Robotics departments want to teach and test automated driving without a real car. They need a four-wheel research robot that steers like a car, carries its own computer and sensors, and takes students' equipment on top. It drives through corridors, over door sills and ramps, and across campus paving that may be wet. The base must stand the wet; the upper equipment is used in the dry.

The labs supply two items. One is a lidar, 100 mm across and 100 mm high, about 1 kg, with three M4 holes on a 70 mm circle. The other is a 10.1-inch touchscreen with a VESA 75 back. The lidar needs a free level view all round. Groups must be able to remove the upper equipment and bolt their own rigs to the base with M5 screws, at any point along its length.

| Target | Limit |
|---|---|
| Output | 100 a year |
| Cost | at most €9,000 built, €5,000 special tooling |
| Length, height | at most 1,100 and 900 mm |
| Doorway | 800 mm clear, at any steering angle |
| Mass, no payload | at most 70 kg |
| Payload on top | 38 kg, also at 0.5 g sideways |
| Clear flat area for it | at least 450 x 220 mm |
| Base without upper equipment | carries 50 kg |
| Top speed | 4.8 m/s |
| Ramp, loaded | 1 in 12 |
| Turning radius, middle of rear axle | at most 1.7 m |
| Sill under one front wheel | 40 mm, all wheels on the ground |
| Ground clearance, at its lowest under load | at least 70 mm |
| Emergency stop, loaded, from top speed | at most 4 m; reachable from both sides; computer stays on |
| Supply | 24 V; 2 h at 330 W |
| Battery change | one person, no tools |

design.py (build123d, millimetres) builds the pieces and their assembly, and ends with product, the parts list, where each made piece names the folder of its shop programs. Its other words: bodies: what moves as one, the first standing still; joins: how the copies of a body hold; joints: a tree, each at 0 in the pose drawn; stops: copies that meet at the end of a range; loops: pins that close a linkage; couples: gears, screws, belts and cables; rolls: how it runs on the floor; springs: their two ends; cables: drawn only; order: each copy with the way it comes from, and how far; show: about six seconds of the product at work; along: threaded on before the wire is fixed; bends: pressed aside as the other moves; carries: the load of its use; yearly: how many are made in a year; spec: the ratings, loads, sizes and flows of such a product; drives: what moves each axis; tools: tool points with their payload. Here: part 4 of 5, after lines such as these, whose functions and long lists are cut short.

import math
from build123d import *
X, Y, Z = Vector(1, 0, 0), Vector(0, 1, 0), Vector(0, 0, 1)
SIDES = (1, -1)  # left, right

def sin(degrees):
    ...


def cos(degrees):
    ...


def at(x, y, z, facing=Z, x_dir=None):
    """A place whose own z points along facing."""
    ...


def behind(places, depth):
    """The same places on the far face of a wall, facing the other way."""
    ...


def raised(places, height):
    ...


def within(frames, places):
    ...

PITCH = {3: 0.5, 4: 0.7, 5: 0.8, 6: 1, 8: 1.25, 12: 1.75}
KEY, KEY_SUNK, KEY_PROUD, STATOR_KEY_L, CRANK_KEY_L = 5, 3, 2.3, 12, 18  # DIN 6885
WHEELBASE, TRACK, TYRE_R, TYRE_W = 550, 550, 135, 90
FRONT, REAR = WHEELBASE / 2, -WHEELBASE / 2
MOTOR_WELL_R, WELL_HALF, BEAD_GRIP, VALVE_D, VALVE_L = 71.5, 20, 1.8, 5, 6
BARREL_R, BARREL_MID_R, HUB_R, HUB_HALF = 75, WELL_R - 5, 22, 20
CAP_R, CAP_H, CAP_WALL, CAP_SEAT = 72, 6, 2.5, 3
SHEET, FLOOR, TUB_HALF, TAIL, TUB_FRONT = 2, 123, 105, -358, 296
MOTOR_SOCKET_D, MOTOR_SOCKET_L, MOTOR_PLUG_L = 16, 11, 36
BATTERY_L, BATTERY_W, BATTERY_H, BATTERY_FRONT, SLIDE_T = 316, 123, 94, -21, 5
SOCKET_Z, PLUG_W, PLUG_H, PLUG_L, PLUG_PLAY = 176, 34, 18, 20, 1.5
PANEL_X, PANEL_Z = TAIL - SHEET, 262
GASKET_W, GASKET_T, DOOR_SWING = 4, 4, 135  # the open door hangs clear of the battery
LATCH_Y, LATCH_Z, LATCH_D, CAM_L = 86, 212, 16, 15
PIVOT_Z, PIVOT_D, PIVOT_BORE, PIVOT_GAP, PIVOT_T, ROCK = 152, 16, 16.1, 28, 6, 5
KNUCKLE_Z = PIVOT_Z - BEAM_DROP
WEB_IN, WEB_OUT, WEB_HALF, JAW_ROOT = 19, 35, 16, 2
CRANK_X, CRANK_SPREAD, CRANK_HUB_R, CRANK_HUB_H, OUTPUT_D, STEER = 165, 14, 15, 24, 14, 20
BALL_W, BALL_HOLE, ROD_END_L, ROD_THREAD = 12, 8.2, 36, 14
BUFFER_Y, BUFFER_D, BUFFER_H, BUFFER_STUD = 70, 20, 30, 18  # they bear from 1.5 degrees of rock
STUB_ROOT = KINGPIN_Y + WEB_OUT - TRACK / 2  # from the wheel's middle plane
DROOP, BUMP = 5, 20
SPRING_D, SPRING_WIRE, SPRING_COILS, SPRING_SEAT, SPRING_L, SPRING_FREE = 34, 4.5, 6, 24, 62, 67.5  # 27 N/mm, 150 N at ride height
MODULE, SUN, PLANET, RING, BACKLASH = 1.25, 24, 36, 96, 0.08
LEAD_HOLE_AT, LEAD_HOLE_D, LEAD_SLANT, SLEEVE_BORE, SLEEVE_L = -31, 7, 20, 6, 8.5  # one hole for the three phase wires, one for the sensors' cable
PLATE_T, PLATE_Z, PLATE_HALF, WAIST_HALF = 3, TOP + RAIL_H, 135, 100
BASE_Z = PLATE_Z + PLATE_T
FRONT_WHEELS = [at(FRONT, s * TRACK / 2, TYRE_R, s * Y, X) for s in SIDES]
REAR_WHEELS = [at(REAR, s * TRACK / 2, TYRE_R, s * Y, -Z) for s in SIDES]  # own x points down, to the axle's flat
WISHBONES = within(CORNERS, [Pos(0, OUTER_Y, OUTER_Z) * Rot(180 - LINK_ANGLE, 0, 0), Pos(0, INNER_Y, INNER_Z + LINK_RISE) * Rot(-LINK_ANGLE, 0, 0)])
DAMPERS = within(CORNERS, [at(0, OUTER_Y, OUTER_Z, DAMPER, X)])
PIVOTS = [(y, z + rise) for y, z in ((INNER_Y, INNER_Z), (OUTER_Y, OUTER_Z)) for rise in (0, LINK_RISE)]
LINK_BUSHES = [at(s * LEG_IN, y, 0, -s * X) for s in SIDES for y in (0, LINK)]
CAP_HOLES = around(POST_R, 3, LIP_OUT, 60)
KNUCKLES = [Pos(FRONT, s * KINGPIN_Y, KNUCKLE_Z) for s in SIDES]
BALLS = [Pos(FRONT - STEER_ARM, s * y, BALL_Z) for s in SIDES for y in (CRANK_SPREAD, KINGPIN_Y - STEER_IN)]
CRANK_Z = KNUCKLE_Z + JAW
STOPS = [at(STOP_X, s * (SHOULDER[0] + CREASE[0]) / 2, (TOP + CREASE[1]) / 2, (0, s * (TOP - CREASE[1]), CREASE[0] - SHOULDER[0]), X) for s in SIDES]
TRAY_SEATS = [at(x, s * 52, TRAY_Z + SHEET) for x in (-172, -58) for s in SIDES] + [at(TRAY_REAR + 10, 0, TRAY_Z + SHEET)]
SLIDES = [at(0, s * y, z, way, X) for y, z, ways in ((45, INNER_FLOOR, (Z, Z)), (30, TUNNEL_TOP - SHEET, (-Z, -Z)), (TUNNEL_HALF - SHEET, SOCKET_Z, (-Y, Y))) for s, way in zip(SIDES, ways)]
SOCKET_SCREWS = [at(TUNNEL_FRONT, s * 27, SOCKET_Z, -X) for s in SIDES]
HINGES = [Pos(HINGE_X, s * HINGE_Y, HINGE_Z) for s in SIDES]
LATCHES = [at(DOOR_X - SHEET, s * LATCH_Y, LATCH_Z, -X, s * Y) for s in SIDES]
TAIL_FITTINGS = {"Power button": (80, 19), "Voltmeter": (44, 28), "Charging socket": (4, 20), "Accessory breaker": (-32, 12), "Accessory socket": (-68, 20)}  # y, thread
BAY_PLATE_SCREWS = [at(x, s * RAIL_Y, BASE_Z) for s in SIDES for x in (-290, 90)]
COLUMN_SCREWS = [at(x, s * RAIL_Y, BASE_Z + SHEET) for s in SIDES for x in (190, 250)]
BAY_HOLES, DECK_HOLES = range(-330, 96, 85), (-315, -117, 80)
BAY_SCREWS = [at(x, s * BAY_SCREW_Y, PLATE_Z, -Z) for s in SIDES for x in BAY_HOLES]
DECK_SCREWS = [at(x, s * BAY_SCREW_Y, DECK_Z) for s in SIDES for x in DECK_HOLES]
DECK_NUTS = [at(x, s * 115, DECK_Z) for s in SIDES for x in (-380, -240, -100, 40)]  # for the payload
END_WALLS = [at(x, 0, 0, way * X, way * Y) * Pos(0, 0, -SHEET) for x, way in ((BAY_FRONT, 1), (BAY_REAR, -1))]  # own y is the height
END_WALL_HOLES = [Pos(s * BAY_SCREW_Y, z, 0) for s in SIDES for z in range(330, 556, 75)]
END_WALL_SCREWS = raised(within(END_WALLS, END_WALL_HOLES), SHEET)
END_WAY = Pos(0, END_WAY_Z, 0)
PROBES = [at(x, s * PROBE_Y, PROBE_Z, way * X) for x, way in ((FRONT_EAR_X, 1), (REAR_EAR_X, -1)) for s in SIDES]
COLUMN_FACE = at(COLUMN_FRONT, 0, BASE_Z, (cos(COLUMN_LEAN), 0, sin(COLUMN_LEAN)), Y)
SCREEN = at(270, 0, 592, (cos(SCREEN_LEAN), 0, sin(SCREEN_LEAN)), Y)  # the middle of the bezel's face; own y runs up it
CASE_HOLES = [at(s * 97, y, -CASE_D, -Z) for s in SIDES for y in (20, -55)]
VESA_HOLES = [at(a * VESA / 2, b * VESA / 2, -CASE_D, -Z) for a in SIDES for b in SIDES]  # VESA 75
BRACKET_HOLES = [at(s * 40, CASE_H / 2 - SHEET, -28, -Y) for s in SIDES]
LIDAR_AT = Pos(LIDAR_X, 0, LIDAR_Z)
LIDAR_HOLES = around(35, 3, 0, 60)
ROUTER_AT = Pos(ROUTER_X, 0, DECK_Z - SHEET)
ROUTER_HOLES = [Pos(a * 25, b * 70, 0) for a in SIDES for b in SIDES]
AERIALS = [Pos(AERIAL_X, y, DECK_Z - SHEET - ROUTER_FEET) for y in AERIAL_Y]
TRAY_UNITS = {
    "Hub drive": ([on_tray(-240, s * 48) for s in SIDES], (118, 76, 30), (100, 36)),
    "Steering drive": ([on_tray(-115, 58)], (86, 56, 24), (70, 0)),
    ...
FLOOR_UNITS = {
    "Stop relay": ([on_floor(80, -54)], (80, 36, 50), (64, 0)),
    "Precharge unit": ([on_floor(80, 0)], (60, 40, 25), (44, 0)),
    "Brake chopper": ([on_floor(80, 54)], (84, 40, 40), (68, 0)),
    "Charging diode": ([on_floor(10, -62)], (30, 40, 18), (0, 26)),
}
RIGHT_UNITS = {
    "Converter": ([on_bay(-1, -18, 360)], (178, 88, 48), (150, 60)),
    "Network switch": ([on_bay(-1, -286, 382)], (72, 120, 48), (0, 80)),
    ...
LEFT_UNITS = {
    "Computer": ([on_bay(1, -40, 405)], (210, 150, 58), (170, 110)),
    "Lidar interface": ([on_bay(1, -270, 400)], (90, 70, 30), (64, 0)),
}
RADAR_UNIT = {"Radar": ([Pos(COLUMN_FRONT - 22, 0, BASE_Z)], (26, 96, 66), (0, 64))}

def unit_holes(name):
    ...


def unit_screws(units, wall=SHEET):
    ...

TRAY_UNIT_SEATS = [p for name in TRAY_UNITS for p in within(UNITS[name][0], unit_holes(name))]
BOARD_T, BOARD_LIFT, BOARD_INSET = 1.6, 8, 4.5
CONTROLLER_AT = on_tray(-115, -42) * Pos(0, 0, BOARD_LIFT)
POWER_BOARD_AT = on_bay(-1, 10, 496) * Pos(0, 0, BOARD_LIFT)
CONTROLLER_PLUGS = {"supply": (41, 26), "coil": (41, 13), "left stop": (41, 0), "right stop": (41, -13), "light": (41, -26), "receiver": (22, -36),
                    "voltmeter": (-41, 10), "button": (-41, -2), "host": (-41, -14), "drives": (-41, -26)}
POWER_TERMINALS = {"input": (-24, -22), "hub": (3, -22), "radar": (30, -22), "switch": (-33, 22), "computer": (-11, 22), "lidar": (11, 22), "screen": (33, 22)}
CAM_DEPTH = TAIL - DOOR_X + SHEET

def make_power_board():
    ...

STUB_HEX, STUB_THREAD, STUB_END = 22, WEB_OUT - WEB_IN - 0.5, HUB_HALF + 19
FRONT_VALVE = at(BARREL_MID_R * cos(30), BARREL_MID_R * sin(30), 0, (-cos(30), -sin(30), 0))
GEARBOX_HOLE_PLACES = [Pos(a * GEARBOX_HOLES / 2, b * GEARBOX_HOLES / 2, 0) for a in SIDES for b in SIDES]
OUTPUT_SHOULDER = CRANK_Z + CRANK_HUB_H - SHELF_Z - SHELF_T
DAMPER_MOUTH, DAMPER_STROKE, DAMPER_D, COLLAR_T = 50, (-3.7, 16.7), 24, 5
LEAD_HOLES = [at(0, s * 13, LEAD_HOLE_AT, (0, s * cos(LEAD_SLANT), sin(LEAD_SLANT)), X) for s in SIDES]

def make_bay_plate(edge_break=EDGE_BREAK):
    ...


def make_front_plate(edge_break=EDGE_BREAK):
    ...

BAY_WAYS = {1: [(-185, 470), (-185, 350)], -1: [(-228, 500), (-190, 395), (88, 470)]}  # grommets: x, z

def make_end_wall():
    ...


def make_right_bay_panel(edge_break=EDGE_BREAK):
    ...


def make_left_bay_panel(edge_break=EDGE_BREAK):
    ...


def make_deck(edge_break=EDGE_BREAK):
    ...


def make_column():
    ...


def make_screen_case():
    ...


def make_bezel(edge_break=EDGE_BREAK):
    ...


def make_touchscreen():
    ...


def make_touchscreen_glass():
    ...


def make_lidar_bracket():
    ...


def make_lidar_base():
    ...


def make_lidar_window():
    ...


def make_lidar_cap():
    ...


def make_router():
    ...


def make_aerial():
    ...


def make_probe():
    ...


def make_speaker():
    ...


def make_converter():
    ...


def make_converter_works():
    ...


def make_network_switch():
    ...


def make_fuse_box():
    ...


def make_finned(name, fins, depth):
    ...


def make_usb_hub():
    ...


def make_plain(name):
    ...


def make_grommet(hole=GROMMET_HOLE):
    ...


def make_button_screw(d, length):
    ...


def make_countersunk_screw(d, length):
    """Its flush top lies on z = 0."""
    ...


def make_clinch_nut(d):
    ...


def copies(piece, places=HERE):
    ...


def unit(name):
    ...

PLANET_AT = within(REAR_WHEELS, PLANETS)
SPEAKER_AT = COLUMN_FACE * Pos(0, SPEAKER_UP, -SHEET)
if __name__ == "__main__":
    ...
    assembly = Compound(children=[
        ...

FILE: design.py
        *copies(make_button_screw(4, 8), within(REAR_WHEELS, raised(CAP_HOLES, CAP_SEAT))),  # Wheel cover screw

        Location() * make_bay_plate(),  # Bay plate-1
        Location() * make_front_plate(),  # Front plate-1
        *copies(make_button_screw(5, 10), BAY_PLATE_SCREWS),  # Bay plate screw
        *copies(make_button_screw(5, 12), COLUMN_SCREWS),  # Column screw
        *copies(make_probe(), PROBES),  # Ultrasonic probe
        Location() * make_left_bay_panel(),  # Left bay panel-1
        Location() * make_right_bay_panel(),  # Right bay panel-1
        *copies(make_clinch_nut(4), behind(BAY_SCREWS, PLATE_T + SHEET) + behind(DECK_SCREWS, 2 * SHEET)),  # Bay nut
        *copies(make_button_screw(4, 8), BAY_SCREWS),  # Bay screw
        *copies(make_end_wall(), END_WALLS),  # End wall
        *copies(make_clinch_nut(4), behind(END_WALL_SCREWS, 2 * SHEET)),  # End wall nut
        *copies(make_button_screw(4, 8), END_WALL_SCREWS),  # End wall screw
        *copies(make_grommet(), within(END_WALLS, [END_WAY])),  # End wall grommet
        *copies(make_converter(), unit("Converter")),  # Converter
        *copies(make_converter_works(), unit("Converter")),  # Converter works
        *copies(make_network_switch(), unit("Network switch")),  # Network switch
        *copies(make_fuse_box(), unit("Fuse box")),  # Fuse box
        *copies(make_finned("Terminal block", 4, 8), unit("Terminal block")),  # Terminal block
        *copies(make_plain("Probe controller"), unit("Probe controller")),  # Probe controller
        *copies(make_usb_hub(), unit("USB hub")),  # USB hub
        *copies(make_finned("CAN adapter", 8, 3), unit("CAN adapter")),  # CAN adapter
        POWER_BOARD_AT * make_power_board(),  # Power board-1
        *copies(make_finned("Computer", 19, 12), unit("Computer")),  # Computer
        *copies(make_plain("Lidar interface"), unit("Lidar interface")),  # Lidar interface
        Location() * make_deck(),  # Deck-1
        *copies(make_clinch_nut(5), behind(DECK_NUTS, SHEET)),  # Deck nut
        *copies(make_countersunk_screw(4, 8), DECK_SCREWS),  # Deck screw
        ROUTER_AT * make_router(),  # Router-1
        *copies(make_aerial(), AERIALS),  # Antenna
        *copies(make_button_screw(4, 8), raised(within([ROUTER_AT], ROUTER_HOLES), SHEET)),  # Router screw
        *copies(make_plain("Radar"), unit("Radar")),  # Radar
        Location() * make_column(),  # Column-1
        SPEAKER_AT * make_speaker(),  # Speaker-1
        SCREEN * make_screen_case(),  # Screen case-1
        *copies(make_clinch_nut(4), behind(within([SCREEN], CASE_HOLES), SHEET)),  # Case nut
        *copies(make_button_screw(4, 8), raised(within([SCREEN], CASE_HOLES), SHEET)),  # Case screw
        SCREEN * make_bezel(),  # Bezel-1
        SCREEN * make_touchscreen(),  # Touchscreen-1
        SCREEN * make_touchscreen_glass(),  # Touchscreen glass-1
        *copies(make_button_screw(4, 8), within([SCREEN], VESA_HOLES)),  # Screen screw
        Location() * make_lidar_bracket(),  # Lidar bracket-1
        *copies(make_clinch_nut(5), behind(within([SCREEN], BRACKET_HOLES), 2 * SHEET)),  # Bracket nut
        *copies(make_button_screw(5, 8), within([SCREEN], BRACKET_HOLES)),  # Bracket screw
        LIDAR_AT * make_lidar_base(),  # Lidar base-1
        LIDAR_AT * make_lidar_window(),  # Lidar window-1
        LIDAR_AT * make_lidar_cap(),  # Lidar cap-1
        *copies(make_button_screw(4, 8), behind(within([LIDAR_AT], LIDAR_HOLES), SHEET)),  # Lidar screw
    ])


# ================================================================ product
HANDS = ("left", "right")
WHITE, BLACK, ANODISED = "#eeece6 paint", "black paint", "#1e1e20 anodised aluminium"
LOCKED = {"ISO7380": ", nylon patch", "ISO4762": ", thread lock", "ISO4026": ", thread lock", "ISO4032": ", thread lock"}  # against the road's shaking
STEEL, BENT_ALLOY, ALLOY = "mild steel S235", "aluminium 5052-H32", "aluminium 6061-T6"


def each(name, count, first=1):
    return [f"{name}-{k}" for k in range(first, first + count)]


def nth(k, *names, per=1):
    """The k-th share of these pieces' copies, counted from 0."""
    return [copy for name in names for copy in each(name, per, k * per + 1)]


def one(*names):
    return nth(0, *names)


def made(name, material, finish, **more):
    return {name: {"folder": name.lower().replace(" ", "_"), "material": material, "finish": finish, **more}}


def bought(name, what, material, finish, grams, **more):
    return {name: {"bought": what, "material": material, "finish": finish, "grams": grams, **more}}


def standard(what, *names):
    return {name: {"bought": what + LOCKED.get(what.split()[0], "")} for name in names}


def thread(d, place, start, end, male=False, pitch=None):
    return {"male": male, "d": d, "pitch": pitch or PITCH[d], "from": list((place * Pos(0, 0, start)).position), "to": list((place * Pos(0, 0, end)).position)}


def boxed(name, what, material, finish, grams):
    return bought(name, what, material, finish, grams, threads=[thread(4, p, 0, 7) for p in unit_holes(name) if name not in TRAY_UNITS])


def fitting(name, what, finish, grams, nut):
    d = TAIL_FITTINGS[name][1]
    return (bought(name, what, "brass", finish, grams, threads=[thread(d, Pos(), *span, True, 1) for span in ((0, -12), (2, 10))[:1 + (name == "Accessory socket")]])
            | bought(nut, f"panel nut M{d} x 1", "brass", "nickel", 3, threads=[thread(d, Pos(), 0, 3, False, 1)]))


HUB_MOTOR = "frameless outrunner motor 96 x 16, 24 V, 350 W, 2.5 N m, 1400 rpm, with Hall sensors and magnetic encoder"
STEERING = "brushless servo gear motor 24 V, 105 W, right-angle gearbox 50:1, 11 N m, absolute encoder"
STOP = "emergency stop button 22 mm, 32 mm head, twist release, 2 NC"
COIL_OVER = "shock absorber 114 mm extended, 20 mm stroke, eyes 10 mm, with preload collar"
LIDAR = "lidar scanner, 16 lines, 360 degrees, 12 V 12 W"
ROUTER_UNIT = "wireless router with four antennas, 9 to 36 V, 12 W"
CONVERTER = "enclosed DC-DC converter 24 V to 12 V, 200 W"
MONITOR_UNIT = "panel-mount touchscreen 10.1 inch, 12 V 10 W, VESA 75"
LATCH = "quarter-turn cam latch 16 mm with wing knob"
MOTOR_CONNECTOR = "keyed hub motor connector, {}, 3 poles 30 A (60 A peak) and 9 signal poles, IP66"
HINGE = "stop hinge 30 x 56, 135 degrees, stainless"
ROD_END = "female rod end M8, {}-hand, bore 8, 10 kN"
BUSH = "flanged composite bush {} x {} x {}, flange {}"
LINED = "mild steel strip with sintered bronze and PTFE lining"

PIECES = {}
for entry in (
    *[made(name, STEEL, "#d8d8d4 paint") for name in ("Tub", "Steering bulkhead", "Steering plate", "Front bulkhead", "Battery tunnel", "Socket bulkhead", "Mount doubler", "Mount rib")],
    *[made(name, STEEL, BLACK) for name in ("Pivot plate", "Fork floor", "Bumper lug", "Tail panel", "Arch plate", "Door", "Bumper", "Bumper wing", "Bumper arm", "Skid plate")],
    *[made(name, "steel DC01", WHITE) for name in ("Shell", "Hatch")],
    *[made(name, BENT_ALLOY, WHITE) for name in ("Bay plate", "Front plate", "Left bay panel", "Right bay panel", "Deck", "Column", "Screen case", "Bezel")],
    made("Lidar bracket", "structural steel S355", WHITE),
    made("End wall", BENT_ALLOY, BLACK),
    made("Board tray", BENT_ALLOY, "aluminium"),
    *[made(name, "foam", "black foam") for name in ("Hatch gasket", "Door gasket")],
    made("Rail", "aluminium 6063-T6", "aluminium"),
    *[made(name, "PA12", "black plastic") for name in ("Rail cap", "Nose", "Wheel cover")],
    made("Diffuser", "acrylic", "white plastic"),
    *[made(name, "FR4", "green") for name in ("Controller board", "Light board", "Power board")],
    made("Beam", ALLOY, ANODISED),
    *[made(f"{hand} knuckle", "structural steel S355", "blackened steel", threads=[thread(12, at(0, 0, TYRE_R - KNUCKLE_Z, s * Y), WEB_IN, WEB_OUT)]) for hand, s in zip(("Left", "Right"), SIDES)],
    made("Crank", "steel C45", "blackened steel"),
    made("Stub axle", "steel C45", "zinc steel", threads=[thread(12, Pos(), STUB_ROOT - STUB_THREAD, STUB_ROOT - 3, True), thread(12, Pos(), HUB_HALF + 1, STUB_END, True)]),
    *[made(name, "stainless steel 303", "stainless steel") for name in ("Tie rod", "Kingpin")],
    made("Front rim", ALLOY, "aluminium", inside="black paint"),  # the hollow is painted by hand after anodising
    *[made(name, ALLOY, "aluminium") for name in ("Wheel spacer", "Rotor spacer")],
    *[made(name, ALLOY, ANODISED) for name in ("Suspension mount", "Wishbone", "Upright", "Motor shell", "Motor cover")],  # the cover is laser-marked beside its screws: deflate the tyre first
    made("Spring", "spring steel", "#c0281e paint"),
    *[made(name, "alloy steel 42CrMo4", "bright steel") for name in ("Motor axle", "Sun gear", "Planet gear", "Ring gear", "Planet carrier")],
    *[made(name, "steel C45", "bright steel") for name in ("Rotor hub", "Planet pin")],

    standard("CLINCH M4", "Nose nut", "Hinge nut", "Hatch nut", "Bay nut", "End wall nut", "Tray nut", "Case nut"),
    standard("CLINCH M5", "Rail nut", "Bracket nut", "Deck nut"),
    standard("STANDOFF M4x10", "Tray standoff"),
    standard("STANDOFF M3x10", "Board standoff"),
    standard("ISO7380 M3x6", "Board screw"),
    standard("ISO7380 M4x6", "Hinge screw"),
    standard("ISO7380 M4x8", "Socket screw", "Tray screw", "Unit screw", "Hatch screw", "Wheel cover screw", "Bay screw", "End wall screw", "Router screw", "Case screw", "Screen screw", "Lidar screw"),
    standard("ISO7380 M4x10", "Nose screw"),
    standard("ISO7380 M5x8", "Bracket screw"),
    standard("ISO7380 M5x10", "Bay plate screw"),
    standard("ISO7380 M5x12", "Column screw"),
    standard("ISO7380 M6x16", "Crank screw", "Mount screw", "Bumper screw"),
    standard("ISO4762 M4x12", "Cover screw"),
    standard("ISO4762 M5x12", "Rail screw", "Gearbox screw"),
    standard("ISO4762 M6x8", "Lock stop screw"),
    standard("ISO4762 M6x12", "Kingpin screw"),
    standard("ISO4762 M8x35", "Ball screw"),
    standard("ISO4026 M8x12", "Axle set screw"),
    standard("TAPPING 2.9x9.5", "Light screw"),
    standard("ISO7040 M6", "Buffer nut"),
    standard("ISO7040 M8", "Ball nut", "Bolt nut"),
    standard("ISO7040 M12", "Pivot nut", "Wheel nut"),
    standard("ISO4035 M8", "Jam nut"),
    standard("ISO4032 M16x1.5", "Axle nut"),
    standard("ISO7089 M5", "Hatch washer"),
    standard("ISO7089 M6", "Bumper shim"),
    standard("ISO7089 M8", "Ball washer", "Bolt washer"),
    standard("ISO7089 M12", "Pivot washer", "Wheel washer"),
    *[standard(f"BEARING {number}", f"{use} bearing inner", f"{use} bearing outer") for use, number in (("Wheel", 6201), ("Rotor", 6902), ("Planet", 608), ("Shell", 6200), ("Cover", 6004))],
    *[bought(name, "heavy washer DIN 7349 M6, 6.4 x 17 x 3", "steel", "zinc steel", 4.6) for name in ("Crank washer", "Kingpin washer")],
    *[bought(name, BUSH.format(10, 12, 9, 18), LINED, "tin-plated steel", 3.4) for name in ("Kingpin bush", "Wishbone bush")],
    bought("Beam bush", BUSH.format(16, 18, 12, 24), LINED, "tin-plated steel", 6.3),
    bought("Slide pad", "composite slide pad 32 x 24 x 1, chosen from 0.75 to 1.5 thick to suit the fork", LINED, "tin-plated steel", 5.5),
    bought("Pivot bolt", "shoulder screw 10 x 100, M8, ISO 7379, 12.9, zinc flake ISO 10683", "alloy steel 12.9", "zinc flake steel", 76, threads=[thread(8, Pos(), -1.5, -13, True)]),
    bought("Beam pivot", "shoulder screw 16 x 40, M12, ISO 7379, 12.9, zinc flake ISO 10683", "alloy steel 12.9", "zinc flake steel", 108, threads=[thread(12, Pos(), -4, -18, True)]),
    *[bought(name, f"parallel key DIN6885 A 5 x 5 x {length}, steel C45", "steel C45", "bright steel", grams) for name, length, grams in (("Crank key", CRANK_KEY_L, 3.3), ("Stator key", STATOR_KEY_L, 2.1))],
    bought("Planet circlip", "shaft circlip DIN 471 8 x 0.8, groove 7.6 x 0.9", "spring steel", "blackened spring steel", 0.24, flexible=True),
    bought("Axle seal", "rotary shaft seal 20 x 35 x 7, type A, nbr", "rubber", "black rubber", 10),
    bought("Deck screw", "countersunk socket screw ISO 10642 M4 x 8, nylon patch", "steel", "blackened steel", 1.1, threads=[thread(4, Pos(), -2.5, -8, True)]),
    bought("Slot nut", "T-slot nut for profile, slot 6, M5, drop-in with ball, steel", "mild steel", "zinc steel", 6.4, threads=[thread(5, Pos(), 0.9, -5)]),
    *[bought(name, "rubber membrane grommet for a 16 mm hole, 16 x 12, 2 mm panel", "rubber", "black rubber", 1.4) for name in ("Grommet", "Lead grommet", "End wall grommet")],
    bought("Window grommet", "rubber membrane grommet for a 50 mm hole, 2 mm panel", "rubber", "black rubber", 7),
    bought("Motor socket", MOTOR_CONNECTOR.format("panel socket M16"), "brass", "nickel", 14, threads=[thread(MOTOR_SOCKET_D, Pos(), 0, -MOTOR_SOCKET_L, True, 1)]),
    bought("Motor socket nut", "panel nut M16 x 1", "brass", "nickel", 3, threads=[thread(MOTOR_SOCKET_D, Pos(), 0, 3, False, 1)]),
    bought("Motor plug", MOTOR_CONNECTOR.format("overmoulded push-in plug"), "tpu", "black plastic", 12),
    bought("Stop plug", "keyed push-in plug, 2 poles, 5 A", "pa6", "grey plastic", 3),
    bought("Lead sleeve", "silicone-glass sleeving 7 x 6 x 8.5", "silicone", "black rubber", 0.2),
    bought("Cable port", "rectangular blind rubber grommet 36 x 24", "rubber EPDM", "black rubber", 4),
    bought("Beam buffer", "rubber buffer 20 x 30 with stud M6 x 18", "rubber", "black rubber", 20, threads=[thread(6, Pos(), 0, -BUFFER_STUD, True)]),
    bought("Slide strip", "self-adhesive wear strip 20 x 5, one end bevelled", "uhmw polyethylene", "black plastic", 31),
    *[bought(name, ROD_END.format(hand), "zinc steel", "zinc steel", 32.7, threads=[thread(8, Pos(), -ROD_END_L, 16 - ROD_END_L)]) for name, hand in (("Rod end", "right"), ("Outer rod end", "left"))],
    *[bought(name, ROD_END.format(hand), "bearing steel", "chrome", 10.3) for name, hand in (("Rod end ball", "right"), ("Outer rod end ball", "left"))],
    bought("Outer jam nut", "thin nut M8, left-hand, DIN 439", "steel", "zinc steel", 2.7, threads=[thread(8, Pos(), 0, 4)]),
    bought("Tyre", "tubeless pneumatic tyre 90/65-6, 270 x 90", "rubber", "black rubber", 1050),
    *[bought(name, "screw-in tyre valve M5 with seal and cap", "brass", "nickel", 4, threads=[thread(VALVE_D, Pos(), 0, -VALVE_L, True)]) for name in ("Front valve", "Rear valve")],
    bought("Damper body", COIL_OVER, "aluminium", "aluminium", 77, threads=[thread(DAMPER_D, Pos(0, 0, SPRING_SEAT + SPRING_L), -16, 8, True, 1)]),
    bought("Spring collar", "preload collar M24 x 1 for a coil-over shock absorber", "aluminium", "aluminium", 8, threads=[thread(DAMPER_D, Pos(), 0, COLLAR_T, False, 1)]),
    bought("Damper rod", COIL_OVER, "steel", "chrome", 75),
    bought("Stator", HUB_MOTOR, "electrical steel", "grey steel", 520),
    bought("Stator winding", HUB_MOTOR, "copper", "copper", 260),
    bought("Hall encoder board", HUB_MOTOR, "FR4", "green plastic", 4),
    bought("Rotor", HUB_MOTOR, "steel", "zinc steel", 350),
    bought("Encoder ring", "axial magnetic encoder ring 110 x 99 x 1.5, 164 poles, on a steel carrier", "steel", "dark grey paint", 14),
    bought("Bearing shim", "shim ring 25 x 29.8 x 0.3, chosen from 0.1 to 0.5 to take up the wheel's end float", "steel", "bright steel", 0.5),
    bought("Steering motor", STEERING, "aluminium", "dark grey paint", 1900, threads=[thread(5, p, 0, 10) for p in GEARBOX_HOLE_PLACES]),
    bought("Steering output", STEERING, "steel", "bright steel", 130, threads=[thread(6, Pos(0, 0, OUTPUT_SHOULDER - CRANK_HUB_H + 1), 0, 16)]),
    bought("Battery", "lithium battery pack 24 V 30 Ah, 75 A, 150 A peak, with protection board, thermistor and handle", "aluminium", "black paint", 5600),
    bought("Battery socket", "blind-mate battery socket, 2 poles 150 A", "pa6", "black plastic", 95, threads=[thread(4, p, -SHEET, -10) for p in SOCKET_SCREWS]),
    bought("Hinge floor leaf", HINGE, "stainless steel", "stainless steel", 14),
    bought("Hinge door leaf", HINGE, "stainless steel", "stainless steel", 11),
    bought("Latch body", LATCH, "zinc", "chrome", 11, threads=[thread(LATCH_D, Pos(), 0, 0.3 - CAM_DEPTH, True, 1)]),
    bought("Latch knob", LATCH, "zinc", "black paint", 15),
    bought("Latch cam", LATCH, "zinc steel", "zinc steel", 3),
    bought("Latch nut", LATCH, "zinc steel", "zinc steel", 2.5, threads=[thread(LATCH_D, Pos(), 0, 2.5, False, 1)]),
    bought("Emergency stop body", STOP, "pa6", "red plastic", 14, threads=[thread(22, Pos(), -0.5, -13, True, 1.5)]),
    bought("Emergency stop head", STOP, "pa6", "red plastic", 9),
    bought("Emergency stop nut", STOP, "pa6", "grey plastic", 3, threads=[thread(22, Pos(), 0, 5, False, 1.5)]),
    bought("Emergency stop contacts", STOP, "pa6", "grey plastic", 28),
    fitting("Power button", "latching push switch 19 mm, 24 V 3 A", "stainless steel", 18, "Power button nut"),
    fitting("Voltmeter", "round panel voltmeter 28 mm, 6 to 30 V", "black plastic", 20, "Voltmeter nut"),
    fitting("Charging socket", "circular panel socket 20 mm, 2 pins, 15 A", "nickel", 22, "Socket nut"),
    fitting("Accessory socket", "circular panel socket 20 mm, 4 pins, 15 A", "nickel", 22, "Socket nut"),
    fitting("Accessory breaker", "push-to-reset thermal circuit breaker 12 mm, 32 V 15 A", "black plastic", 15, "Breaker nut"),
    bought("Accessory plug", "circular cable plug 20 mm, 4 pins, 15 A", "zinc", "nickel", 35, threads=[thread(20, Pos(), 3, 10, False, 1)]),
    boxed("Hub drive", "brushless servo drive 24 V, 20 A, 60 A peak, CAN, quick-stop input", "aluminium", "dark grey paint", 290),
    boxed("Steering drive", "brushless servo drive 24 V, 8 A, 15 A peak, CAN", "aluminium", "dark grey paint", 140),
    boxed("Contactor", "DC contactor 150 A with mirror contact, coil 24 V 4 W", "pa6", "black plastic", 220),
    boxed("Main fuse", "fuse holder with 100 A slow main fuse, 30 A accessory, 15 A charging and 3 A control fuses", "pa6", "black plastic", 80),
    boxed("Drive fuses", "fuse holder with two 50 A slow fuses, one 30 A and one 15 A fuse", "pa6", "black plastic", 60),
    boxed("Stop relay", "safety relay 24 V 2.5 W, instant contacts and contacts with 1.5 s off-delay, feedback loop", "pa6", "yellow plastic", 150),
    boxed("Precharge unit", "precharge module 24 V, 22 ohm, closes the contactor at 90 % of the bus voltage", "pa6", "black plastic", 60),
    boxed("Brake chopper", "brake chopper with resistor, switches at 31 V, 0.5 ohm, 100 W, 3 kJ", "aluminium", "aluminium", 240),
    boxed("Charging diode", "ideal diode module 40 V 20 A", "aluminium", "black paint", 30),
    boxed("Brake relay", "dynamic brake relay, 3 NC contacts 80 A with star resistors 0.05 ohm, coil 24 V 2 W", "aluminium", "aluminium", 230),
    boxed("Accessory relay", "relay 30 A, coil 24 V 1.8 W with diode, screw base", "pa6", "black plastic", 45),
    bought("Receiver", "2.4 GHz remote control receiver, 5 V, SBUS, self-adhesive", "abs", "black plastic", 12),
    boxed("Converter", CONVERTER, "aluminium", "aluminium", 260),
    bought("Converter works", CONVERTER, "FR4", "black plastic", 430),
    boxed("Network switch", "industrial Ethernet switch, 5 ports, 12 V 4 W", "aluminium", "#b4b6b6 paint", 380),
    boxed("Fuse box", "blade fuse box with plug, 6 ways, 32 V", "pa6", "black plastic", 130),
    boxed("Terminal block", "distribution terminal block, 5 ways, 30 A", "pa6", "#4a1c24 plastic", 60),
    boxed("Probe controller", "ultrasonic controller, 4 channels, 5 V 1 W, USB", "abs", "black plastic", 25),
    boxed("USB hub", "industrial USB hub, 7 ports, 12 V", "aluminium", "#8a8c8e paint", 220),
    boxed("CAN adapter", "USB to CAN adapter, 2 channels", "aluminium", "black paint", 55),
    boxed("Computer", "fanless industrial computer, 12 V 65 W", "aluminium", "dark grey paint", 1900),
    boxed("Lidar interface", "lidar interface box, 12 V, Ethernet", "aluminium", "aluminium", 160),
    boxed("Radar", "77 GHz radar sensor, 12 V 3 W, CAN", "pbt", "#26282a plastic", 170),
    bought("Ultrasonic probe", "push-in ultrasonic probe 19 mm with rubber sleeve", "rubber", "black plastic", 12),
    bought("Speaker", "loudspeaker 58 mm, 4 ohm 3 W", "steel", "black plastic", 45),
    bought("Router", ROUTER_UNIT, "abs", "#d8d8d4 plastic", 380, threads=[thread(4, p, 0, -8) for p in ROUTER_HOLES]),
    bought("Antenna", ROUTER_UNIT, "abs", "white plastic", 14),
    bought("Touchscreen", MONITOR_UNIT, "aluminium", "black paint", 700, threads=[thread(4, p, -SHEET, -12) for p in VESA_HOLES]),
    bought("Touchscreen glass", MONITOR_UNIT, "glass", "#6f7c86 plastic", 75),
    bought("Lidar base", LIDAR, "aluminium", "aluminium", 330, threads=[thread(4, p, 0, 8) for p in LIDAR_HOLES]),
    bought("Lidar window", LIDAR, "pc", "#10151c plastic", 560),
    bought("Lidar cap", LIDAR, "aluminium", "aluminium", 100),
):
    PIECES |= entry

# Kingpins and pivot bolts are located endwise but free to turn; each is counted with the piece whose reamed bore holds it
BODIES = {"frame": ["Tub-1"], "battery": ["Battery-1"],
          "door": one("Door", "Door gasket") + nth(0, "Hinge door leaf", "Latch body", "Latch nut", per=2) + nth(1, "Hinge screw", "Hinge nut", per=4),
          "beam": ["Beam-1", *each("Beam bush", 2), *each("Slide pad", 4), *each("Kingpin", 2), *nth(0, "Kingpin washer", "Kingpin screw", per=4)],
          "crank": one("Crank", "Steering output", "Crank key", "Crank washer", "Crank screw")}
JOINTS = [
    {"name": "steering", "type": "hinge", "on": "frame", "moves": "crank", "at": [CRANK_X, 0, CRANK_Z], "axis": [0, 0, 1], "range": [-STEER, STEER]},  # inner wheel 23, outer 18 degrees: a radius of 1.5 m
    {"name": "beam rock", "type": "hinge", "on": "frame", "moves": "beam", "at": [FRONT, 0, PIVOT_Z], "axis": [1, 0, 0], "range": [-ROCK, ROCK]},
]
DOOR_FREE = {f"{hand} latch": 90 for hand in HANDS}
STOPS_MET = [{"joint": "beam rock", "at": s * ROCK, "between": ["Beam-1", "Fork floor-1"]} for s in SIDES]
STOPS_MET += [{"joint": "door", "at": DOOR_SWING, "between": ["Hinge door leaf-1", "Hinge floor leaf-1"]}, {"joint": "battery", "at": 0, "between": ["Battery-1", "Battery socket-1"]}]
LOOPS, COUPLES, SPRINGS, JOINS = [], [], [], []
BALL_PARTS = ("Ball washer", "Ball screw", "Ball nut")


def hinge(name, on, at_, axis, **more):
    return {"name": name, "type": "hinge", "on": on, "moves": name, "at": list(at_), "axis": list(axis), **more}


def bay_nuts(k):
    """Those in a bay panel's foot, and those in its top."""
    return nth(k, "Bay nut", per=len(BAY_HOLES)), each("Bay nut", len(DECK_HOLES), len(BAY_SCREWS) + k * len(DECK_HOLES) + 1)


def joined(kind, host, guests):
    JOINS.extend([guest, host, kind] for guest in guests)


for k, (hand, s) in enumerate(zip(HANDS, SIDES)):
    knuckle, front, rod, lower, upper, upright, wheel, rotor, damper, piston, latch, stop = (f"{hand} {name}" for name in (
        "knuckle", "front wheel", "tie rod", "lower wishbone", "upper wishbone", "upright", "rear wheel", "rotor", "damper", "damper rod", "latch", "stop button"))
    low_in, high_in, low_out, high_out = ([REAR, s * y, z] for y, z in PIVOTS)
    hub = [REAR, s * TRACK / 2, TYRE_R]
    BODIES["crank"] += nth(k, "Rod end ball") + nth(2 * k, *BALL_PARTS)
    BODIES |= {
        knuckle: [f"{hand.title()} knuckle-1", *nth(k, "Outer rod end ball", "Lock stop screw", "Stub axle", "Wheel spacer", "Wheel washer", "Wheel nut"), *nth(k, "Kingpin bush", "Wheel bearing inner", per=2), *nth(2 * k + 1, *BALL_PARTS)],
        front: nth(k, "Front rim", "Front valve", "Tyre") + nth(k, "Wheel bearing outer", per=2),
        rod: nth(k, "Tie rod", "Rod end", "Jam nut", "Outer rod end", "Outer jam nut"),
        lower: nth(2 * k, "Wishbone") + nth(2 * k, "Wishbone bush", per=4),
        upper: nth(2 * k + 1, "Wishbone") + nth(2 * k + 1, "Wishbone bush", per=4),
        upright: (nth(k, "Upright", "Motor axle", "Axle nut", "Stator key", "Stator", "Stator winding", "Hall encoder board", "Rotor spacer", "Planet carrier", "Shell bearing inner", "Cover bearing inner")
                  + nth(k, "Axle set screw", "Lead sleeve", "Rotor bearing inner", per=2) + nth(k, "Planet pin", "Planet bearing inner", "Planet circlip", per=3) + nth(2 * k + 1, "Pivot bolt", "Bolt washer", "Bolt nut", per=2)),
        wheel: (nth(k, "Motor shell", "Ring gear", "Shell bearing outer", "Bearing shim", "Motor cover", "Cover bearing outer", "Axle seal", "Rear valve", "Wheel cover") + nth(k + 2, "Tyre")
                + nth(k, "Cover screw", per=8) + nth(k, "Wheel cover screw", per=3)),
        rotor: nth(k, "Rotor", "Encoder ring", "Rotor hub", "Sun gear") + nth(k, "Rotor bearing outer", per=2),
        damper: nth(k, "Damper body", "Spring collar"), piston: nth(k, "Damper rod"), latch: nth(k, "Latch knob", "Latch cam"), stop: nth(k, "Emergency stop head"),
    }
    JOINTS += [
        hinge(knuckle, "beam", KNUCKLES[k].position, Z), hinge(front, knuckle, FRONT_WHEELS[k].position, Y),
        {"name": rod, "type": "ball", "on": "crank", "moves": rod, "at": list(BALLS[2 * k].position), "axis": [0, 1, 0]},
        hinge(lower, "frame", low_in, s * X, range=[-DROOP, BUMP], holds_by="load"),  # it floats between the robot's weight and the spring; the damper ends both ways
        hinge(upright, lower, low_out, X), hinge(upper, "frame", high_in, s * X), hinge(damper, "frame", high_in, X),
        {"name": piston, "type": "slide", "on": damper, "moves": piston, "at": low_out, "axis": list(DAMPERS[k].z_axis.direction), "range": list(DAMPER_STROKE)},
        hinge(wheel, upright, hub, Y), hinge(rotor, upright, hub, Y),
        {"name": stop, "type": "slide", "on": "frame", "moves": stop, "at": list(STOPS[k].position), "axis": list(-STOPS[k].z_axis.direction), "range": [0, 5]},  # it latches, and is twisted free
    ]
    LOOPS += [{"between": [rod, knuckle], "type": "ball", "at": list(BALLS[2 * k + 1].position), "axis": [0, 0, 1]},
              {"between": [upper, upright], "at": high_out, "axis": [1, 0, 0]}, {"between": [piston, upright], "at": low_out, "axis": [1, 0, 0]}]
    SPRINGS.append({"copy": f"Spring-{k + 1}", "from": [piston, list((DAMPERS[k] * Pos(0, 0, SPRING_SEAT)).position)], "to": [damper, list((DAMPERS[k] * Pos(0, 0, SPRING_SEAT + SPRING_L)).position)]})
    for n in range(3):
        planet, number = f"{hand} planet {n + 1}", 3 * k + n
        BODIES[planet] = nth(number, "Planet gear", "Planet bearing outer")
        JOINTS.append(hinge(planet, upright, PLANET_AT[number].position, Y))
        COUPLES.append({"follows": planet, "drive": wheel, "ratio": RING / PLANET, "between": nth(number, "Planet gear") + nth(k, "Ring gear")})
        joined("press", f"Planet pin-{number + 1}", nth(k, "Planet carrier"))
        joined("press", f"Planet gear-{number + 1}", nth(number, "Planet bearing outer"))
    COUPLES.append({"follows": rotor, "drive": f"{hand} planet 1", "ratio": -PLANET / SUN, "between": nth(k, "Sun gear") + nth(3 * k, "Planet gear")})
    # Bushes and seals come oversize and are drawn as fitted; a tyre's beads are seated by its air; outer rings in aluminium also take retaining compound
    joined("press", f"{hand.title()} knuckle-1", nth(k, "Kingpin bush", per=2))
    joined("press", f"Front rim-{k + 1}", nth(k, "Wheel bearing outer", per=2) + nth(k, "Tyre"))
    joined("press", f"Motor axle-{k + 1}", nth(k, "Stator", "Stator key", "Planet carrier"))
    joined("press", f"Rotor hub-{k + 1}", nth(k, "Rotor", "Sun gear") + nth(k, "Rotor bearing outer", per=2))
    joined("press", f"Motor shell-{k + 1}", nth(k, "Ring gear", "Shell bearing outer") + nth(k + 2, "Tyre"))
    joined("press", f"Motor cover-{k + 1}", nth(k, "Cover bearing outer", "Axle seal"))
    joined("glue", f"Motor axle-{k + 1}", nth(k, "Lead sleeve", per=2))
    joined("glue", f"Rotor-{k + 1}", nth(k, "Encoder ring"))
    joined("weld", f"Mount rib-{k + 1}", one("Battery tunnel") + nth(k, "Mount doubler"))
    joined("press", f"Motor socket-{k + 1}", nth(k, "Motor plug"))
    joined("press", f"Emergency stop contacts-{k + 1}", nth(k, "Stop plug"))
    joined("glue", f"Rail-{k + 1}", nth(k, "Rail cap", per=2))
    joined("weld", f"Bumper arm-{k + 1}", one("Bumper", "Skid plate"))  # MIG fillets, as are all the tub's seams

JOINTS.append(hinge("door", "frame", HINGES[0].position, -Y, range=[0, DOOR_SWING], after=DOOR_FREE, holds_by=["Latch cam-1", "Tail panel-1"]))
JOINTS += [hinge(f"{hand} latch", "door", LATCHES[k].position, -s * X, range=[0, 90], holds_by=[f"Latch knob-{k + 1}", f"Latch body-{k + 1}"]) for k, (hand, s) in enumerate(zip(HANDS, SIDES))]
JOINTS.append({"name": "battery", "type": "slide", "on": "frame", "moves": "battery", "at": [BATTERY_FRONT, 0, SOCKET_Z], "axis": [-1, 0, 0], "range": [0, BATTERY_L + 50], "comes_out": True, "after": DOOR_FREE | {"door": DOOR_SWING}})

joined("weld", "Tub-1", one("Steering bulkhead", "Steering plate", "Front bulkhead", "Battery tunnel", "Socket bulkhead", "Tail panel") + nth(0, "Arch plate", "Mount doubler", per=2))
joined("weld", "Steering plate-1", each("Pivot plate", 2))
joined("weld", "Fork floor-1", each("Pivot plate", 2))
joined("glue", "Beam-1", each("Slide pad", 4))
joined("weld", "Bumper-1", each("Bumper wing", 2))
joined("weld", "Pivot plate-2", each("Bumper lug", 2))
for host, guests in {  # the nuts and standoffs are self-clinching: the sheet flows into their groove
    "Tub-1": each("Rail nut", 8) + each("Hinge nut", 4), "Door-1": each("Hinge nut", 4, 5), "Front bulkhead-1": each("Nose nut", 4),
    "Battery tunnel-1": each("Tray standoff", len(TRAY_SEATS)), "Board tray-1": each("Board standoff", 4) + each("Tray nut", len(TRAY_UNIT_SEATS)), "Shell-1": each("Hatch nut", 8), "Beam-1": each("Beam bush", 2), "Steering output-1": one("Crank key"),
    "Left bay panel-1": sum(bay_nuts(0), []), "Right bay panel-1": sum(bay_nuts(1), each("Board standoff", 4, 5)),
    **{f"End wall-{k + 1}": nth(k, "End wall nut", per=len(END_WALL_HOLES)) for k in range(2)},
    "Deck-1": each("Deck nut", len(DECK_NUTS)), "Screen case-1": each("Case nut", 4), "Lidar bracket-1": each("Bracket nut", 2), "Front plate-1": each("Ultrasonic probe", 2), "Bay plate-1": each("Ultrasonic probe", 2, 3),
    **{f"Wishbone-{k + 1}": nth(k, "Wishbone bush", per=4) for k in range(4)},
}.items():
    joined("press", host, guests)
for host, guests in {"Tub-1": each("Slide strip", 2), "Battery tunnel-1": each("Slide strip", 4, 3), "Door-1": one("Door gasket"), "Touchscreen-1": one("Touchscreen glass"), "Nose-1": one("Diffuser"), "Front bulkhead-1": one("Receiver"), "Column-1": one("Speaker")}.items():
    joined("glue", host, guests)


def put(names, way=None, travel=40):
    return {"put": names} | ({"from": list(way), "travel": travel} if way else {})


def led(names, *moves):
    return {"put": names, "path": [list(move) for move in moves]}


def group(name, *steps):
    return {"group": name, "steps": list(steps)}


def unit_steps(units, first, way):
    """The boxes come on from one side of their wall, their screws from the other; on the tray, from the same."""
    boxes = [copy for name in units for copy in each(name, len(unit(name)))] + (one("Converter works") if "Converter" in units else [])
    return [put(boxes, way, 80), put(each("Unit screw", len(unit_screws(units)), first), way if units is TRAY_UNITS else -way, 50)]


def corner_steps(k, hand, out):
    """A rear corner's suspension, first on the bench and then on the tub."""
    steps = []
    for n in (2 * k, 2 * k + 1):
        bushes = [led([copy], (WISHBONES[n] * place).z_axis.direction * 12, Z * 40) for copy, place in zip(nth(n, "Wishbone bush", per=4), LINK_BUSHES)]
        steps.append(group(f"wishbone {n + 1}", put(nth(n, "Wishbone")), *bushes))
    down = -DAMPERS[k].z_axis.direction
    steps.append(group(f"{hand} damper", put(nth(k, "Damper body", "Damper rod")), put(nth(k, "Spring"), -down, 100), put(nth(k, "Spring collar"), -down)))

    def bolts(n):
        return [put(nth(n, "Pivot bolt", per=2), X, 125), put(nth(n, "Bolt washer", per=2), -X), put(nth(n, "Bolt nut", per=2), -X)]

    steps.append(group(f"{hand} corner", put(nth(k, "Suspension mount")), put([f"@wishbone {2 * k + 1}"], out), put([f"@wishbone {2 * k + 2}"], out), put([f"@{hand} damper"], down, 50), *bolts(2 * k)))
    return [*steps, put([f"@{hand} corner"], out, 100), put(nth(k, "Mount screw", per=4), out, 110), put(nth(k, "Upright"), out, 60), *bolts(2 * k + 1)]


def hub_motor_steps(k, hand, out):
    def bearing(use, n):
        return nth(n, f"{use} bearing inner", f"{use} bearing outer")

    planets = range(3 * k, 3 * k + 3)
    return [  # the gears are greased, and the cover is set on sealant
        group(f"{hand} rotor", put(nth(k, "Rotor hub")), put(bearing("Rotor", 2 * k + 1), -out), put(bearing("Rotor", 2 * k), -out), put(nth(k, "Sun gear"), out), put(nth(k, "Rotor"), -out), put(nth(k, "Encoder ring"), -out)),
        *[group(f"planet {n + 1}", put(nth(n, "Planet gear")), put(bearing("Planet", n), -out)) for n in planets],
        group(f"{hand} carrier", put(nth(k, "Planet carrier")), put(nth(k, "Planet pin", per=3), -out), *[put([f"@planet {n + 1}"], -out) for n in planets], put(nth(k, "Planet circlip", per=3), -out)),
        group(f"{hand} shell", put(nth(k, "Motor shell")), put(nth(k, "Bearing shim"), -out, 80), put(bearing("Shell", k), -out, 80), put(nth(k, "Ring gear"), -out, 70), put(nth(k + 2, "Tyre"), -out, 100), put(nth(k, "Rear valve"), out)),
        group(f"{hand} cover", put(nth(k, "Motor cover")), put(bearing("Cover", k), out), put(nth(k, "Axle seal"), -out)),
        group(f"{hand} hub motor", put(nth(k, "Motor axle")), *[put([copy], (REAR_WHEELS[k] * hole).z_axis.direction) for copy, hole in zip(nth(k, "Lead sleeve", per=2), LEAD_HOLES)],
              put(nth(k, "Stator key"), -Z), put(nth(k, "Stator", "Stator winding", "Hall encoder board"), out, 80), put([f"@{hand} rotor"], out, 80),
              put(nth(k, "Rotor spacer"), out), put([f"@{hand} carrier"], out), put([f"@{hand} shell"], out, 90), put([f"@{hand} cover"], -out, 90), put(nth(k, "Cover screw", per=8), -out),
              put(nth(k, "Wheel cover"), out), put(nth(k, "Wheel cover screw", per=3), out)),
        put([f"@{hand} hub motor"], out, 80), led(nth(k, "Axle nut"), -out * 18, -Z * 50), put(nth(k, "Axle set screw", per=2), -Z), put(nth(k, "Motor plug"), out, 20),
    ]


def front_corner_steps(k, hand, out):
    def bearing(n):
        return nth(n, "Wheel bearing inner", "Wheel bearing outer")

    return [
        group(f"{hand} knuckle", put([f"{hand.title()} knuckle-1"]), led(nth(2 * k, "Kingpin bush"), -Z * 10, X * 40), led(nth(2 * k + 1, "Kingpin bush"), Z * 10, X * 40), put(nth(k, "Stub axle"), out),
              put(nth(k, "Lock stop screw"), -Z)),  # the stub axle is set with thread lock
        put([f"@{hand} knuckle"], out, 60), put(nth(k, "Kingpin"), -Z, 60),
        *[put(nth(n, name), way) for n, way in ((2 * k, Z), (2 * k + 1, -Z)) for name in ("Kingpin washer", "Kingpin screw")],
        put(nth(2 * k + 1, "Ball washer"), out), put(nth(2 * k + 1, "Ball screw"), -Z, 60), led(nth(2 * k + 1, "Ball nut"), Z * 15, out * 40),
        group(f"{hand} front wheel", put(nth(k, "Front rim")), put(bearing(2 * k), -out), put(nth(k, "Wheel spacer"), out, 60), put(bearing(2 * k + 1), out),
              led(nth(k, "Front valve"), (FRONT_WHEELS[k] * FRONT_VALVE).z_axis.direction * 10, out * 60), put(nth(k, "Tyre"), out, 100)),
        put([f"@{hand} front wheel"], out, 90), put(nth(k, "Wheel washer"), out), put(nth(k, "Wheel nut"), out),
    ]

def tie_rod_steps(k, hand, out):
    return [group(f"{hand} tie rod", put(nth(k, "Tie rod")), put(nth(k, "Jam nut"), -out), put(nth(k, "Outer jam nut"), out),
                  put(nth(k, "Rod end", "Rod end ball"), -out), put(nth(k, "Outer rod end", "Outer rod end ball"), out))]


def inner_ball_steps(k, hand, out):
    return [put(nth(2 * k, "Ball washer"), Z), put([f"@{hand} tie rod"], Z), put(nth(2 * k, "Ball screw"), -Z), put(nth(2 * k, "Ball nut"), Z)]


def both_sides(steps):
    return [step for k, (hand, s) in enumerate(zip(HANDS, SIDES)) for step in steps(k, hand, s * Y)]


FACING, SLOPE = SCREEN.z_axis.direction, SCREEN.y_axis.direction
FIRST_UNIT_SCREW = [1 + sum(len(unit_screws(u)) for u in (TRAY_UNITS, RIGHT_UNITS, LEFT_UNITS, RADAR_UNIT, FLOOR_UNITS)[:n]) for n in range(6)]
ORDER = [
    group("tunnel", put(one("Battery tunnel")), put(each("Tray standoff", len(TRAY_SEATS)), -Z, 20)),  # clinched from inside while the press still reaches
    put(one("Tub")), put(["@tunnel"], Z, 180), put(one("Socket bulkhead"), Z, 180), put(one("Steering bulkhead"), Z, 180),
    group("steering head", put(one("Steering plate")), put(each("Pivot plate", 2), -Z), put(one("Fork floor"), -Z), put(each("Bumper lug", 2), X)),
    put(["@steering head"], Z, 180), put(one("Front bulkhead"), X), put(one("Tail panel"), -X), *both_sides(lambda k, hand, out: [put(nth(k, "Arch plate"), out)]),
    put(each("Rail nut", 8), -Z, 20), put(each("Mount doubler", 2), Z, 170), put(each("Mount rib", 2), Z, 170), led(["Lead grommet-1"], X * 10, Z * 90), led(["Lead grommet-2"], -X * 10, Z * 90),
    put(each("Hinge nut", 4), Z, 180), led(each("Nose nut", 4), -X * 15, Z * 90),
    put(one("Grommet"), X), *both_sides(lambda k, hand, out: [put(nth(k, "Motor socket"), out), led(nth(k, "Motor socket nut"), -out * 12, Z * 90)]),
    *unit_steps(FLOOR_UNITS, FIRST_UNIT_SCREW[4], Z), put(each("Brake relay", 2), Z, 170), *both_sides(lambda k, hand, out: [put(each("Unit screw", 2, FIRST_UNIT_SCREW[5] + 2 * k), out)]),
    *[led(nth(k, "Slide strip"), place.z_axis.direction * 10, -X * 360) for k, place in enumerate(SLIDES)],
    put(one("Battery socket"), Z, 140), put(each("Socket screw", 2), -X, 360),
    put(one("Battery"), -X, 360),  # it really goes in last, through the open door, so that the wiring is done dead
    group("door", put(one("Door")), put(each("Hinge nut", 4, 5), X), put(one("Door gasket"), X), put(nth(0, "Latch body", "Latch knob", per=2), -X), put(each("Latch nut", 2), X),
          put(nth(0, "Hinge floor leaf", "Hinge door leaf", per=2), -Z), put(each("Hinge screw", 4, 5), -X)),
    put(["@door"], -X, 60), put(each("Hinge screw", 4), -Z), led(each("Latch cam", 2), X * 6, Z * 100),
    put(one(*TAIL_FITTINGS), -X), led(one("Power button nut", "Voltmeter nut", "Breaker nut") + each("Socket nut", 2), X * 28, Z * 60),
    put(one("Steering motor", "Steering output"), Z, 150), put(each("Gearbox screw", 4), -Z, 90),
    group("board tray", put(one("Board tray")), put(each("Board standoff", 4) + each("Tray nut", len(TRAY_UNIT_SEATS)), -Z), *unit_steps(TRAY_UNITS, FIRST_UNIT_SCREW[0], Z), put(one("Controller board"), Z), put(each("Board screw", 4), Z)),
    put(["@board tray"], Z, 80), put(each("Tray screw", len(TRAY_SEATS)), Z, 70), put(one("Receiver"), X),
    *both_sides(corner_steps),
    group("shell", put(one("Shell")), put(each("Hatch nut", 8), -Z, 120),
          *both_sides(lambda k, hand, out: [put(nth(k, "Emergency stop body", "Emergency stop head"), STOPS[k].z_axis.direction),
                                            *[put(nth(k, name), -STOPS[k].z_axis.direction, 60) for name in ("Emergency stop nut", "Emergency stop contacts")]])),
    put(each("Beam buffer", 2), -Z, 90), put(each("Buffer nut", 2), Z, 100),
    put(["@shell"], X, 720), *both_sides(lambda k, hand, out: [led(nth(k, "Stop plug"), -X * 10, -out * 80, Z * 80), led(nth(k, "Window grommet"), -out * 45, Z * 90)]),
    put(one("Hatch gasket"), Z), put(each("Hatch washer", 8), Z), put(one("Hatch"), Z), put(each("Hatch screw", 8), Z), put(one("Cable port"), Z),
    put(each("Rail", 2), Z), put(each("Rail screw", 8), Z),
    *[put([f"Slot nut-{n}" for n in numbers], way, 280) for numbers, way in (((1, 3), -X), ((2, 4), X), ((5, 7), X), ((6, 8), X))],
    put(["Rail cap-1", "Rail cap-3"], X), put(["Rail cap-2", "Rail cap-4"], -X),
    group("beam", put(one("Beam")), put(["Beam bush-1"], X), put(["Beam bush-2"], -X), put(each("Slide pad", 2), X), put(each("Slide pad", 2, 3), -X)),
    put(["@beam"], Y, 400), put(one("Beam pivot"), X, 90), *[led(one(name), -X * 22, -Z * 60) for name in ("Pivot washer", "Pivot nut")],
    *both_sides(tie_rod_steps), group("crank", put(one("Crank")), *both_sides(inner_ball_steps)),
    led(one("Crank key"), X * 10, -Z * 70), put(["@crank"], -Z, 90), put(one("Crank washer"), -Z), put(one("Crank screw"), -Z, 50),
    group("nose", put(one("Nose")), put(one("Diffuser"), X, 50), put(one("Light board"), -X), put(each("Light screw", 2), -X)),
    put(["@nose"], X, 80), put(each("Nose screw", 4), X, 70),
    group("bumper", put(one("Bumper")), put(each("Bumper wing", 2) + each("Bumper arm", 2), -X), led(one("Skid plate"), X * 5, -Z * 60)),
    put(["@bumper"], X, 80), *[put(each("Bumper shim", 4)[n::2], X, 120) for n in (0, 1)], *both_sides(lambda k, hand, out: [put(nth(k, "Bumper screw", per=2), out, 120)]),
    *both_sides(front_corner_steps), *both_sides(hub_motor_steps),
    *[group(f"{hand} bay panel", put([f"{hand.title()} bay panel-1"]), put(bay_nuts(k)[0], Z, 20), put(bay_nuts(k)[1], -Z, 20), put(grommets, s * Y), *unit_steps(units, first, s * Y), *more)
      for k, (hand, s, grommets, units, first, more) in enumerate((
          ("left", 1, each("Grommet", len(BAY_WAYS[1]), 2), LEFT_UNITS, FIRST_UNIT_SCREW[2], []),
          ("right", -1, each("Grommet", len(BAY_WAYS[-1]), 2 + len(BAY_WAYS[1])), RIGHT_UNITS, FIRST_UNIT_SCREW[1], [put(each("Board standoff", 4, 5), Y), put(one("Power board"), -Y), put(each("Board screw", 4, 5), -Y)])))],
    *[group(f"end wall {k + 1}", put(nth(k, "End wall")), put(nth(k, "End wall nut", per=len(END_WALL_HOLES)), -s * X), put(nth(k, "End wall grommet"), s * X)) for k, s in enumerate(SIDES)],
    group("bay", put(one("Bay plate")), put(["@left bay panel"], Y), put(["@end wall 1"], -Y, 90), put(["@end wall 2"], -Y, 90), put(["@right bay panel"], -Y), put(each("Bay screw", len(BAY_SCREWS)), -Z),
          *[put(nth(k, "End wall screw", per=len(END_WALL_HOLES)), s * X) for k, s in enumerate(SIDES)], put(each("Ultrasonic probe", 2, 3), -X)),
    put(["@bay"], Z), put(each("Bay plate screw", 4), Z),
    group("deck", put(one("Deck")), put(each("Deck nut", len(DECK_NUTS)), -Z, 20), put(one("Router") + each("Antenna", 4), -X, 130), put(each("Router screw", 4), Z)),
    group("lidar", put(one("Lidar bracket")), put(each("Bracket nut", 2), SLOPE, 10), put(one("Lidar base", "Lidar window", "Lidar cap"), Z), put(each("Lidar screw", 3), -Z, 20)),
    group("screen", put(one("Screen case")), put(each("Case nut", 4), FACING, 60), put(["Lead grommet-4"], -SLOPE), put(["@lidar"], SLOPE), led(each("Bracket screw", 2), -SLOPE * 20, FACING * 50),
          put(one("Bezel"), FACING), put(one("Touchscreen", "Touchscreen glass"), FACING, 70), put(each("Screen screw", 4), -FACING)),
    group("column", put(one("Column")), put(one("Speaker"), -X, 130), put(["Lead grommet-3"], COLUMN_FACE.z_axis.direction)),
    group("front plate", put(one("Front plate")), *unit_steps(RADAR_UNIT, FIRST_UNIT_SCREW[3], Z), put(each("Ultrasonic probe", 2), X)),
    put(["@front plate"], Z), put(["@column"], Z, 90), put(each("Column screw", 4), Z), put(["@screen"], FACING), put(each("Case screw", 4), -FACING),
    led(["@deck"], Z * 26, -X * 540), put(each("Deck screw", len(DECK_SCREWS)), Z), put(one("Accessory plug"), -X),
]

RED, DARK, GREY, PALE, YELLOW = "red rubber", "black rubber", "grey rubber", "white rubber", "yellow rubber"
OVERHEAD = 281  # the harness' height over the board tray


def cable(d, finish, *corners, sweep=25, ends_on="frame", moving=0):
    """A lead along straight runs, swept round each corner. Its last corners (moving) lie on the body that it ends on."""
    points = [Vector(p) for p in corners]
    ways = [(b - a).normalized() for a, b in zip(points, points[1:])]
    turns = [0, *[math.tan(math.radians(a.get_angle(b) / 2)) for a, b in zip(ways, ways[1:])], 0]
    room = [(b - a).length / max(s + t, 1e-6) for a, b, s, t in zip(points, points[1:], turns, turns[1:])]
    through = []
    for k, point in enumerate(points):
        body = ends_on if k >= len(points) - moving else "frame"
        setback = turns[k] * min(sweep, *room[max(k - 1, 0):k + 1])
        for way, sign in ((ways[max(k - 1, 0)], -1), (ways[min(k, len(ways) - 1)], 1)):
            place = point + way * sign * setback
            if not through or (place - Vector(through[-1][1])).length > 0.5:
                through.append([body, [round(v, 2) for v in place], [round(v, 4) for v in way]])
    return {"d": d, "finish": finish, "through": through}


def on(frame, *points):
    return [(frame * Pos(p)).position for p in points]


def from_controller(plug, beside=0):
    x, y, z = (CONTROLLER_AT * Pos(*CONTROLLER_PLUGS[plug], BOARD_T) * Pos(0, beside, 0)).position
    return (x, y, z), (x, y, OVERHEAD)


def from_power_board(terminal, d, beside=0, reach=20):
    x, y = POWER_TERMINALS[terminal]
    return on(POWER_BOARD_AT, *[(x + beside, y + math.copysign(out, y), BOARD_T + d / 2) for out in (0, reach)])


def from_tail(name, beside=0):
    y = TAIL_FITTINGS[name][0] + beside
    return (PANEL_X + 24, y, PANEL_Z), (PANEL_X + 38, y, PANEL_Z), (PANEL_X + 56, y, OVERHEAD)


def in_axle(hub, side, x, y, rise, *onward):
    """A wire along the axle's bore at x, y, and out of the slanted hole on that side, so far above its middle."""
    z = LEAD_HOLE_AT + rise / cos(LEAD_SLANT)
    return on(hub, (x, side * y, LEAD_HOLE_AT - 20), *[(x, side * r, z + (r - 13) * sin(LEAD_SLANT) / cos(LEAD_SLANT)) for r in (y, 13.5)], *[(x, side * r, h) for r, h in onward])


def to_converter(terminal, turn_x):
    return (turn_x, -63.5, 360 + 9.5 * terminal), (73, -63.5, 360 + 9.5 * terminal)


def to_probe_controller(x):
    return (x, -50, BASE_Z + 3), (x, -50, 340)


PLUG_END = [(PANEL_X - 42, TAIL_FITTINGS["Accessory socket"][0], PANEL_Z + s * 2.5) for s in SIDES]
# Rails: 24 V from the 30 Ah pack (150 A peak; 100 A slow main fuse, 16 mm2), switched by the contactor, after the precharge unit has filled the bus, for
#   the hub drives (50 A slow fuses, 6 mm2; 20 A, 60 A peak), the steering drive (15 A, 1.5 mm2; 8 A, 15 A peak) and the brake chopper (30 A, 2.5 mm2);
#   24 V from the 30 A fuse (4 mm2) by the accessory relay and the 15 A breaker in the tail to the accessory socket, for the router and the converter;
#   24 V from the 3 A fuse to the stop relay's contacts and to the controller, which the power button switches; the accessory relay's coil lies beside the
#   voltmeter on the controller's switched 24 V; 5 V 0.5 A and 3.3 V are made on the controller;
#   the charger feeds the pack through the diode and the 15 A fuse (2.5 mm2), so that the charging socket's pins are dead;
#   minus runs from the battery socket to each hub drive (the steering drive shares the left one's), the chopper (2.5 mm2), the controller, both sockets in the tail,
#   and the precharge unit (1 mm2), whose lead takes it on to the coils of the contactor and the brake relays;
#   12 V 16 A from the converter, fused on the power board for the computer (6 A), lidar, network switch, USB hub, screen and radar (1 A each at most).
# Motors: each hub motor hangs on its hub drive by one 8 mm lead (three phases of 2.5 mm2, nine cores for Hall sensors and encoder) through its hollow axle and
#   a socket in the tub's wall; the steering motor and its absolute encoder hang on the steering drive. The drives take their commands from the controller over CAN.
#   The controller holds speed to 0.3 g in a turn (2.1 m/s at full lock), and forward torque to 20 N m a wheel while the deck is loaded.
# Stop circuit: both stop buttons (NC) and the controller's coil output lie in series with the stop relay's input. When that opens, the relay's instant contacts
#   make the hub drives brake at full torque, into the pack or the chopper, while the steering holds (1.45 s from 4.8 m/s, as the tyres grip); 1.5 s later its delayed contacts
#   drop the contactor and both brake relays. These short the hub motors' phases whenever they are without current, so they also brake after a blown fuse or a
#   trip of the pack. The contactor's mirror contact bars a restart if it has welded. There is no friction brake: on a ramp the unpowered robot creeps.
#   Each hub drive's quick-stop input has a lead of its own from the relay.
# Sensors: the lidar reaches the computer by its interface box, the radar by the CAN adapter's second channel, the four probes by their controller
#   and the USB hub; the receiver and the light hang on the controller; screen and speaker on the computer. There is no fan.
CABLES = [
    # drive supply
    cable(7, RED, (10, -14, SOCKET_Z), (33, -14, SOCKET_Z), (33, -14, 254), (-5, -14, 254)),
    cable(7, RED, (-5, 10, 254), (18, 10, 254), (18, 54, 254), (-5, 54, 254)),
    cable(7, RED, (-47, 35, 254), (-55, 35, 254), (-72, 21, 254), (-80, 21, 254)),
    cable(5, RED, (-150, 20, 251), (-181, 20, 251)),
    cable(5, RED, (-150, 7, 258), (-159, 7, 258), (-172, -16, 258), (-181, -16, 258)),
    cable(3, RED, (-115, 27, 252), (-115, 30, 252)),
